Hand-over after the visit to a group of diagnostic laboratories.

They need single-use strips of eight 0.2 mL PCR tubes, each with a separate matching strip of eight domed caps. They buy in packs today and run short. We would make ten million pairs a year.

**Where it goes**
- Standard 0.2 mL cycler blocks: wells at 9 mm pitch (ANSI/SLAS 4), 17° included taper, mouths 5.6 to 6.4 mm across, made for tubes about 21 mm long and 6.0 mm across at the shoulder.
- Strips stand in neighbouring rows, also 9 mm apart. The lid frame leaves 85 mm along a strip.
- A heated lid at 105 °C comes down on the closed caps and stays shut for the run. It adjusts to closed tubes up to 27 mm tall.

**What it must do**
- Hold 0.2 mL clear of the cap.
- Leave at least 4.5 mm clear at the opening for eight-channel pipette tips.
- Cycle between 4 and 99 °C for two hours without leaking or drying out.
- Let a 50 µL sample make nine tenths of a temperature step within 15 s of the block.
- Survive 20 minutes in the autoclave at 121 °C, open, before use.
- Close by thumb at 30 N a cap or less, and open at 15 N or less, one tube after another.
- Show the liquid level through the side, and arrive free of nucleases.

**Waste and price**
They pay for waste by weight and want no more than 2 g a pair. The price has to leave our door under 3 US cents a pair.

**Our side**
We are a clean-room moulder of laboratory ware. Two presses are free, each for about 6,000 hours a year. There is no labour for assembly or trimming by hand between press and bag.

The designer's answer:

The block fixes the body and cone of the tubes, so my freedom lies mostly in the wall, the seal and the way eight caps hang together. Three loads matter: heat through the wall, the thumb on a cap, and the pressure of hot air and vapour under it. I estimate that pressure at 1.8 bar above the room, with 0.2 mL in the tube at 105 °C.

**Heat through the wall**

A 50 µL sample wets about 63 mm² of the cone and stores 0.21 J/K. Polypropylene conducts about 0.2 W/mK, so a 0.25 mm wall passes 63e-6 × 0.2 / 0.00025 = 0.05 W/K. The time constant is 0.21 / 0.05 = 4.2 s, and nine tenths of a step takes 2.3 times that, about 10 s. A 0.5 mm wall would be easier to fill but takes 19 s, over the 15 s allowed. I choose 0.25 mm in the cone. The body above it is about 0.37 mm.

At 1.8 bar the hoop stress at the top of the cone is 0.18 × 2.57 / 0.25 = 1.9 MPa, and the well backs up much of that wall.

The cone is 17° included, to match the well. It starts at a 5.9 mm shoulder, 10 mm below the mouth, and the tube is 20.8 mm long. In a well with a 6.4 mm mouth the block's face comes 1.7 mm above the shoulder. The collar ends 4.4 mm above the shoulder, so the cone seats with 2.7 mm to spare.

**One material for both strips**

Low-density polyethylene would make soft, easy caps, but it melts at about 110 °C and the autoclave is at 121 °C. Polycarbonate stands the heat but is about twice as stiff, so the closing force I estimate below at 23 N would rise to some 46 N. Clear medical polypropylene stands the autoclave and bends without cracking. I use it for both strips. They then shrink alike, which matters over a 63 mm span: at 1.6% each strip shrinks by about 1 mm.

**A plug that tightens as it lifts**

A gasket would seal well, but it is a third piece and nobody is there to fit it. A snap groove 0.2 mm deep a side would have to stretch 0.4 / 5.24 = 7.6% to come off its core pin, and I want to stay under 5%. That leaves a plug gripping by its own squeeze.

The mouth is 5.8 mm across and narrows over 1.4 mm to a throat of 5.24 mm. Below the throat the bore widens again, to 5.30 mm where the lip rests. The cap's lip is 5.4 mm across, so it is squeezed by 0.16 mm in the throat and by 0.10 mm at rest. In a straight 5.30 mm bore a lifting cap would meet friction alone. Here it has to be squeezed harder before it can leave. Below the throat the pin is 5.37 mm at its widest, so the throat stretches 2.4% when the tube is stripped.

The cap is hollow from skirt to dome. The skirt is about 0.3 mm thick and is the spring behind the lip. A solid plug would leave all the stretching to the neck. It would also add about 76 mm³ a cap, or 0.55 g over eight, and take the pair from 1.5 g to just over 2 g.

The skirt's end is 5.17 mm across in a 5.8 mm mouth, so the cap finds its place when it is up to 0.3 mm off centre. The lip touches the lead-in with 1.15 mm left to press. I estimate 23 N at the throat, with a spread of 16 to 30 N depending on friction.

The stop is a separate matter. The web's plain band is 5.6 mm wide, narrower than the mouth, so each cap gets a 6.4 mm flange that lands on the rim all round, 0.3 mm wide. The lip already seals when it lands.

Pressure pushes on the 5.3 mm seat with 22 mm² × 0.18 MPa = 4 N. Cold, the cap should hold about 20 N. Hot, I estimate only about 4 N, so it has no margin of its own. The domes therefore stand 2.3 mm above the web, where the lid reaches them first.

**Eight caps that open in turn**

Pulled together, eight caps would need about 160 N. They have to peel. A plain 5.6 mm band between caps would do, but it is stiff. I open a window between neighbours and leave two curved links, each 1.2 mm wide and 0.8 mm thick. At the narrowest section that is 2.4 mm of width in place of 5.6, so it bends 2.3 times as easily, and the curves also give a little along the row. A 25 N pull puts an average of 25 / 1.92 = 13 MPa on a pair of links, and their curves add bending.

A tab at each end reaches 9 mm past the last cap's axis, 5 mm beyond the collar below, with a small grip rib underneath. Lifting it tips the first cap about its far side, which I estimate at 10 N. Next to the cap's side that load has a lever of about 4.8 mm, and 48 N·mm on a 5.6 × 0.8 mm section works out at 80 MPa, well past yield. The tab will bend up and stay bent. A web of about 1.3 mm would only bring it down to about yield, at 30 MPa, and would stiffen every link. The tab alone must grow instead, to about 1.5 mm, which gives 23 MPa. That isn't in the model yet.

The tubes need the opposite: a row that stays straight in the hand. Their links are 3.8 mm wide and 0.9 mm high, from neck to neck.

**Two tools for two presses**

Both strips are injection moulded. Thermoforming could make a row of thin cups, but it could not hold a 0.10 mm squeeze in the neck. With eight strips a shot and 15 s a cycle, a press makes 1,920 an hour and ten million in about 5,200 hours. One press for each strip is enough.

In the tube tool, one plate forms collars and cones without a seam, and pins form the bores. The rim and collar both stand out past the neck, so two side splits form rims, necks and links. The undersides of the links lie level with the collar tops, which keeps that parting face flat. Each tube is gated at its collar, and the melt runs from thick to thin. A stripper plate then pushes the rims off the pins.

The cap tool parts at the underside of the web. Each skirt and lip forms in an unbroken bush, so no seam crosses the seal. The pin inside draws back first. The skirt can then close in by about 4% as the lip leaves its groove, and a 1 mm blend above the lip spares it a sharp steel edge. The gate is at the end of a tab, away from the links.

Nothing is bought in but resin and bags. The strips are moulded, cut from their runners, cooled and bagged unjoined. The user racks and fills the tubes, lines up the caps and presses them home one by one.

**Against the hand-over note**

- Wells and 9 mm pitch: met, with a 17° cone and a 63 mm span.
- Rows 9 mm apart: met, 8.0 mm over the collars and 7.2 mm over the caps.
- 85 mm along the strip: met, 81 mm over the tabs.
- Closed height up to 27 mm: met, 23.9 mm.
- 0.2 mL clear of the cap: met, about 0.29 mL below the skirt.
- 4.5 mm opening: met, 5.24 mm at the throat.
- Sample within 15 s: to be tested. The wall alone takes 10 s. Contact with the well and the sample's own lag add to that, and whether they fit in the other 5 s has to be worked out.
- Two hours without leaking or drying out: to be tested, with the lid down. First I have to work out what moulding scatter and hot creep leave of the 0.10 mm squeeze.
- Autoclave, open: to be tested for shape and fit afterwards.
- Closing at 30 N: to be tested. The high-friction estimate sits on the limit. If first shots go over it, the 0.16 mm squeeze in the throat must come down.
- Opening at 15 N: to be tested once the tab is thickened, estimated at 10 N.
- Level visible, free of nucleases: to be tested on first shots.
- 2 g a pair: met, 1.5 g.
- Ten million a year on two presses: to be tested, as it rests on 15 s a shot.
- No hand assembly or trimming: met for assembly. Cutting the runners off at the press is to be tested, once a cutter for it is designed.
- 3 cents: not costed. Resin, press hours, tools and bags are still to be priced. Two mouldings, one resin, thin walls and no assembly serve it.

The weak spots come from my own choices. A hot cap depends on the lid, which must stay shut until the block has cooled, so the strip is not for open heat blocks near boiling. Someone will open a lid early all the same, and a cap that flies off can scald. This stays open: the buyer has to say whether their lids lock until the block is cool. If they don't, the lip needs more hold when hot. The bag, not drawn yet, must carry a warning to let the block cool before the lid is opened. A sharp peel leaves the cap strip curled. Polypropylene is also brittle in a deep freezer, so frozen strips need gentle handling. The bag should also say not to drop or bend them while they are frozen.

design.py (build123d, millimetres) builds the pieces and their assembly, and ends with product, the parts list, where each made piece names the folder of its shop programs. Its other words: bodies: what moves as one, the first standing still; joints: a tree, each at 0 in the pose drawn; after: joints that move first; holds_by: the pair that keeps a setting, or hand, or load; loose: taken away before the rest moves; flexible: thin and springy; stops: copies that meet at the end of a range; order: each copy with the way it comes from, and how far; show: about six seconds of the product at work; beside: lies by the product; bends: pressed aside as the other moves; yearly: how many are made in a year; spec: the ratings, loads, sizes and flows of such a product; turn: leaves its place by turning.

FILE: design.py
"""0.2 mL eight-tube PCR strip with a strip of domed caps: two mouldings in clear polypropylene."""
from math import cos, radians, sin, tan

from build123d import *


COUNT, PITCH = 8, 9.0  # ANSI/SLAS 4 well pitch
SPAN = (COUNT - 1) * PITCH
DRAFT = 0.6
ROOT_R = 0.2  # inside corners at skirts, domes, rims and collars

# Cap strip: heights run from the underside of the web, which lands on the rims.
CAP_D, CAP_SIDE, DOME_RISE, DOME_BLEND = 5.2, 1.2, 1.1, 0.4
CAP_WALL = 0.4
SKIRT_D, SKIRT_H = 5.2, 2.5
SKIRT_BORE = 4.6  # the thin skirt is the spring behind the lip
LIP_D, LIP_H = 5.4, 1.0
LIP_BLEND = 1.0  # leaves no edge in the mould to score the lip
WEB_T, WEB_W = 0.8, 5.6
WINDOW_SHIFT, WAIST = 0.45, 0.7  # the window between two caps
WINDOW_CURVE = 3.7  # radius of the window's sides
FLANGE_D = 6.4  # covers the tube's mouth and lands on the rim all round
LOOP_D, LOOP_W, LOOP_Y = 4.2, 1.2, 1.5  # curved links round the window
NOTCH_R, WINDOW_R = 1.0, 0.5  # at the roots of the links, outside and inside
WEB_DRAFT = 3  # on the steel that shuts off the windows
TAB_L, TAB_R = 9.0, 1.0
RIB_AT, RIB_W, RIB_H, RIB_R = 6.2, 0.8, 0.7, 0.3
RIB_L = 4.0
CAP_H = WEB_T + CAP_SIDE + DOME_RISE

# Tube strip: depths run down from the mouths. Body and cone fit the standard 0.2 mL block well.
TUBE_H = 20.8
RIM_D, RIM_H, RIM_R = 7.1, 1.0, 0.15
NECK_D = 6.4
COLLAR_D, COLLAR_TOP, COLLAR_EDGE, COLLAR_FOOT = 8.0, 4.1, 0.5, 5.6
BODY_D, SHOULDER_D, SHOULDER, SHOULDER_BLEND = 6.0, 5.9, 10.0, 6.0
CONE_ANGLE = 17.0  # included, as in the well
TIP_RISE, TIP_BLEND = 0.8, 1.0
LINK_H = 0.9
LINK_W = 3.8
CONE_WALL = 0.25
BORE_D = 5.25  # of the body, under the collar

# The cap is a plug, not a snap. A long lead-in narrows to a throat, and the seat widens again below it. The lip
# seals on this back taper, so a cap that starts to lift is squeezed harder at once.
THROAT = 1.4
MOUTH_D, THROAT_D, THROAT_BLEND = 5.8, 5.22, 1.5  # the blend opens the throat to 5.24
SQUEEZE = 0.1  # of the lip on its seat, on the diameter

TUBE_LEAN, CAP_LEAN, CAP_GAP = 9.4, 22.0, 11.2


def row(count=COUNT):
    return GridLocations(PITCH, 0, count, 1)


def slope(angle):
    return tan(radians(angle))


def dome_radius(r, rise):
    return (r**2 + rise**2) / (2 * rise)


def cone_radius(depth):
    return SHOULDER_D / 2 - (depth - SHOULDER) * slope(CONE_ANGLE / 2)


def corner(sketch, point):
    return sketch.vertices().sort_by_distance(point)[0]


def tube_body():
    """One tube, solid: rim, neck, collar, body, cone and round tip."""
    cone_end = (cone_radius(TUBE_H - TIP_RISE), TIP_RISE - TUBE_H)
    with BuildPart() as body:
        with BuildSketch(Plane.XZ) as section:
            with BuildLine():
                Polyline((0, -TUBE_H), (0, 0), (RIM_D / 2, 0), (RIM_D / 2, -RIM_H), (NECK_D / 2, -RIM_H),
                         (NECK_D / 2, -COLLAR_TOP), (COLLAR_D / 2, -COLLAR_TOP), (COLLAR_D / 2, -COLLAR_TOP - COLLAR_EDGE),
                         (BODY_D / 2, -COLLAR_FOOT), (SHOULDER_D / 2, -SHOULDER), cone_end)
                RadiusArc(cone_end, (0, -TUBE_H), dome_radius(cone_end[0], TIP_RISE))
            make_face()
            fillet(corner(section, (RIM_D / 2, 0)), RIM_R)
            fillet([corner(section, (NECK_D / 2, -depth)) for depth in (RIM_H, COLLAR_TOP)], ROOT_R)
            fillet(corner(section, (SHOULDER_D / 2, -SHOULDER)), SHOULDER_BLEND)
            fillet(corner(section, cone_end), TIP_BLEND)
        revolve(axis=Axis.Z)
    return body.part


def tube_bore():
    """The room in one tube: lead-in, throat, seat, drafted bore, cone and round floor."""
    flare = (LIP_D - SQUEEZE - THROAT_D) / (SKIRT_H - LIP_H / 2 - THROAT)
    seat_d = THROAT_D + (SKIRT_H - THROAT) * flare
    wall = CONE_WALL / cos(radians(CONE_ANGLE / 2))
    knee = COLLAR_FOOT + (cone_radius(COLLAR_FOOT) - wall - BORE_D / 2) / (slope(CONE_ANGLE / 2) - slope(DRAFT))
    floor, cone_end = TUBE_H - 1.5 * CONE_WALL, TUBE_H - TIP_RISE - CONE_WALL
    with BuildPart() as bore:
        with BuildSketch(Plane.XZ) as section:
            with BuildLine():
                side = Polyline((0, -floor), (0, 0), (MOUTH_D / 2, 0), (THROAT_D / 2, -THROAT),
                                (seat_d / 2, -SKIRT_H), (BORE_D / 2, -COLLAR_FOOT),
                                (cone_radius(knee) - wall, -knee), (cone_radius(cone_end) - wall, -cone_end))
                RadiusArc(side @ 1, side @ 0, dome_radius(cone_radius(cone_end) - wall, floor - cone_end))
            make_face()
            fillet(corner(section, (THROAT_D / 2, -THROAT)), THROAT_BLEND)
            fillet(corner(section, side @ 1), TIP_BLEND - CONE_WALL)
        revolve(axis=Axis.Z)
    return bore.part


def make_tube_strip():
    body, bore = tube_body(), tube_bore()
    with BuildPart() as strip:
        with row():
            add(body)
        with BuildSketch(Plane.XY.offset(-COLLAR_TOP)):  # links from neck to neck
            Rectangle(SPAN, LINK_W)
        extrude(amount=LINK_H)
        with row():
            add(bore, mode=Mode.SUBTRACT)
    return strip.part


def cap_body():
    """One cap, solid: sealing lip, skirt, side and dome."""
    r = SKIRT_D / 2 - (SKIRT_H - LIP_H) * slope(DRAFT)
    lip_root = (r, LIP_H - SKIRT_H)
    eaves = (CAP_D / 2 - CAP_SIDE * slope(DRAFT), WEB_T + CAP_SIDE)
    with BuildPart() as body:
        with BuildSketch(Plane.XZ) as section:
            with BuildLine():
                Polyline((0, CAP_H), (0, -SKIRT_H), (r, -SKIRT_H))
                ThreePointArc((r, -SKIRT_H), (LIP_D / 2, LIP_H / 2 - SKIRT_H), lip_root)
                Polyline(lip_root, (SKIRT_D / 2, 0), (CAP_D / 2, WEB_T), eaves)
                RadiusArc(eaves, (0, CAP_H), -dome_radius(eaves[0], DOME_RISE))
            make_face()
            fillet(corner(section, lip_root), LIP_BLEND)
            fillet(corner(section, eaves), DOME_BLEND)
        revolve(axis=Axis.Z)
    return body.part


def cap_hollow():
    """The room in one cap, from the skirt's open end up into the dome."""
    r, top = CAP_D / 2 - CAP_WALL, CAP_H - CAP_WALL
    side = WEB_T + CAP_SIDE - CAP_WALL / 2
    eaves = (r - (side - WEB_T) * slope(DRAFT), side)
    with BuildPart() as hollow:
        with BuildSketch(Plane.XZ) as section:
            with BuildLine():
                Polyline((0, top), (0, -SKIRT_H), (SKIRT_BORE / 2, -SKIRT_H),
                         (SKIRT_BORE / 2 - SKIRT_H * slope(DRAFT), 0), (r, WEB_T), eaves)
                RadiusArc(eaves, (0, top), -dome_radius(eaves[0], top - side))
            make_face()
            fillet(corner(section, eaves), DOME_BLEND / 2)
        revolve(axis=Axis.Z)
    return hollow.part


def web_outline():
    """Band with a pull tab at each end, a flange at each cap, and two curved links round each window."""
    with BuildSketch() as window:
        SlotCenterToCenter(2 * LOOP_Y, LOOP_D - 2 * LOOP_W, rotation=90)
        with GridLocations(2 * WINDOW_CURVE + WAIST, 0, 2, 1):
            Circle(WINDOW_CURVE, mode=Mode.SUBTRACT)
        fillet(window.vertices(), WINDOW_R)
    with BuildSketch() as web:
        RectangleRounded(SPAN + 2 * TAB_L, WEB_W, TAB_R)
        with row():
            Circle(FLANGE_D / 2)
        with Locations((WINDOW_SHIFT, 0)), row(COUNT - 1):
            SlotCenterToCenter(2 * LOOP_Y, LOOP_D, rotation=90)
        fillet(web.vertices().filter_by_position(Axis.X, -(SPAN + FLANGE_D) / 2, (SPAN + FLANGE_D) / 2), NOTCH_R)
        with Locations((WINDOW_SHIFT, 0)), row(COUNT - 1):
            add(window.sketch, mode=Mode.SUBTRACT)
    return web.sketch


def make_cap_strip():
    body, hollow, web = cap_body(), cap_hollow(), web_outline()
    with BuildPart() as strip:
        extrude(web, amount=WEB_T)
        draft(strip.faces() - strip.faces().filter_by(Plane.XY), Plane.XY, WEB_DRAFT)
        with GridLocations(SPAN + 2 * RIB_AT, 0, 2, 1):  # grip ribs under the tabs
            Box(RIB_W, RIB_L, RIB_H, align=(Align.CENTER, Align.CENTER, Align.MAX))
        draft(strip.faces().group_by(Axis.Z)[1], Plane.XY, -WEB_DRAFT)
        fillet(strip.edges().group_by(Axis.Z)[0].filter_by(Axis.Y), RIB_R)
        with row():
            add(body)
            add(hollow, mode=Mode.SUBTRACT)
        rings = strip.edges().filter_by(GeomType.CIRCLE).filter_by_position(Axis.Z, 0, WEB_T)
        fillet(rings.filter_by(lambda edge: round(2 * edge.radius, 3) in (SKIRT_D, CAP_D)), ROOT_R)
    return strip.part


TUBE_Z = COLLAR_D / 2 * cos(radians(TUBE_LEAN)) + (COLLAR_TOP + COLLAR_EDGE) * sin(radians(TUBE_LEAN))
CAP_Z = (LOOP_Y + LOOP_D / 2) * cos(radians(CAP_LEAN))
TUBES = Pos(0, 0, TUBE_Z) * Rot(TUBE_LEAN - 90, 0, 0)
CAPS = Pos(0, CAP_GAP, CAP_Z) * Rot(CAP_LEAN - 90, 0, 0)

# The caps swing up into line with the tubes about the point where their axes cross, then slide shut.
AXIS = TUBES.z_axis.direction
PIVOT = TUBES.z_axis.intersect(CAPS.z_axis)
IN_LINE = TUBE_LEAN - CAP_LEAN
SHUT = (PIVOT - CAPS.position).length - (PIVOT - TUBES.position).length

if __name__ == "__main__":
    assembly = Compound(children=[
        TUBES * make_tube_strip(),  # Tube strip-1
        CAPS * make_cap_strip(),  # Cap strip-1
    ])

TUBE, CAP = "Tube strip-1", "Cap strip-1"
FINGER = (RIB_AT + TAB_L) / 2  # a tab is held between its rib and its end
NECK = (TUBES * Pos(PITCH / 2, 0, -(RIM_H + COLLAR_TOP) / 2)).position
DOME = (CAPS * Pos(PITCH / 2, 0, CAP_H)).position
TAB = (CAPS * Pos(SPAN / 2 + FINGER, 0, 0)).position
MOUTH = SHUT + SKIRT_H

# Newtons on one cap against its height above the seat. A hand works along the row and does each act eight times, as the
# links bend; here all eight move as one, and pressing them at once would take eight times as much
PRESS = [(SKIRT_H, 0), (1.15, 0), (0.9, 17), (0.7, 23), (0.5, 20), (0.3, 13), (0.05, 9), (0, 23)]
PULL = [(0, 15), (0.3, 20), (0.5, 16), (0.8, 5), (1.1, 0)]
LEVER = 2  # the tab bends up at the rim and tips its cap about the far side: half the force over twice the lift
PEEL = [(LEVER * height, force / LEVER) for height, force in PULL] + [(SKIRT_H, 0)]

product = {
    "name": "0.2 mL eight-tube PCR strip with domed caps",
    "yearly": 10_000_000,
    "pieces": {
        "Tube strip": {"folder": "tube_strip", "material": "PP medical", "finish": "clear"},
        "Cap strip": {"folder": "cap_strip", "material": "PP medical", "finish": "clear", "flexible": True},
    },
    "bodies": {"tubes": [TUBE], "caps": [CAP]},
    # a hand carries it freely from the bench to the mouths
    "joints": [{"name": "cap", "type": "turn-slide", "on": "tubes", "moves": "caps", "at": PIVOT, "axis": AXIS,
                "about": [1, 0, 0], "range": {"slide": [SHUT, 0], "turn": [IN_LINE, 0]}, "after": {"cap.turn": IN_LINE},
                "loose": True, "holds_by": [CAP, TUBE]}],  # once shut: the lips on their seats, under the throats
    "stops": [{"joint": "cap.slide", "at": SHUT, "between": [CAP, TUBE]}],
    "bends": [[CAP, TUBE]],
    "beside": [CAP],
    # The strips are sold apart. The last step lays the caps ready; the user shuts them by the joint above
    "order": [{"put": [TUBE]}, {"put": [CAP], "from": AXIS, "travel": 10}],
    "show": [
        {"move": {"cap.turn": IN_LINE}, "seconds": 0.8},
        {"move": {"cap.slide": MOUTH}, "seconds": 1.2},
        {"move": {"cap.slide": SHUT}, "seconds": 1.0},
        {"move": {"cap.slide": SHUT}, "seconds": 1.0},
        {"move": {"cap.slide": 0}, "seconds": 1.4},
        {"move": {"cap.turn": 0}, "seconds": 0.6},
    ],
    "spec": {
        "size": [81, None, None],
        "grams": 1.5,
        "mates": [[TUBE, "tube 0.2"], [TUBE, "pitch 9"]],
        "wetted": [TUBE, CAP],
        "meets": ["water", "ethanol", "autoclave"],
        "range_c": [-80, 121],  # 105 C at most when shut, 121 C only open in the autoclave
        "bar": 1.8,  # trapped air and vapour over 0.2 mL at 105 C; hot caps need the cycler's lid on them
        # In use the tubes stand upright in a rack while they are capped and opened
        "acts": [
            {"act": "lift", "mate": "bench", "grip": TUBE, "at": NECK, "by": [],
             "curve": [[0, 0.011], [30, 0.011]], "source": "worked"},
            {"act": "tube into hole", "mate": "tube 0.2 hole", "grip": TUBE, "at": NECK, "by": [],
             "curve": [[15, -0.011], [0.5, -0.011], [0, 0.05]], "source": "worked"},
            {"act": "line up the caps", "joint": "cap.turn", "from": 0, "to": IN_LINE, "grip": CAP, "at": TAB, "hold": TUBE,
             "by": [], "curve": [[0, 0.005], [IN_LINE, 0.005]], "source": "worked"},
            {"act": "set the caps on the mouths", "joint": "cap.slide", "from": 0, "to": MOUTH, "grip": CAP, "at": TAB, "hold": TUBE,
             "by": [], "curve": [[0, 0], [MOUTH, 0]], "source": "worked"},
            {"act": "strip cap", "joint": "cap.slide", "from": MOUTH, "to": SHUT, "grip": CAP, "at": DOME, "hold": TUBE,
             "by": [[CAP, TUBE]], "curve": [[SHUT + height, force] for height, force in PRESS], "source": "worked, for one cap of eight"},
            {"act": "tube from hole", "mate": "tube 0.2 hole", "grip": TUBE, "at": NECK, "by": [],
             "curve": [[0, 0.05], [0.5, 0.015], [15, 0.015]], "source": "worked"},
            {"act": "peel the caps off by a tab", "joint": "cap.slide", "from": SHUT, "to": MOUTH, "grip": CAP, "at": TAB, "hold": TUBE,
             "by": [[CAP, TUBE]], "curve": [[SHUT + lift, force] for lift, force in PEEL], "source": "worked, for one cap of eight"},
        ],
    },
}
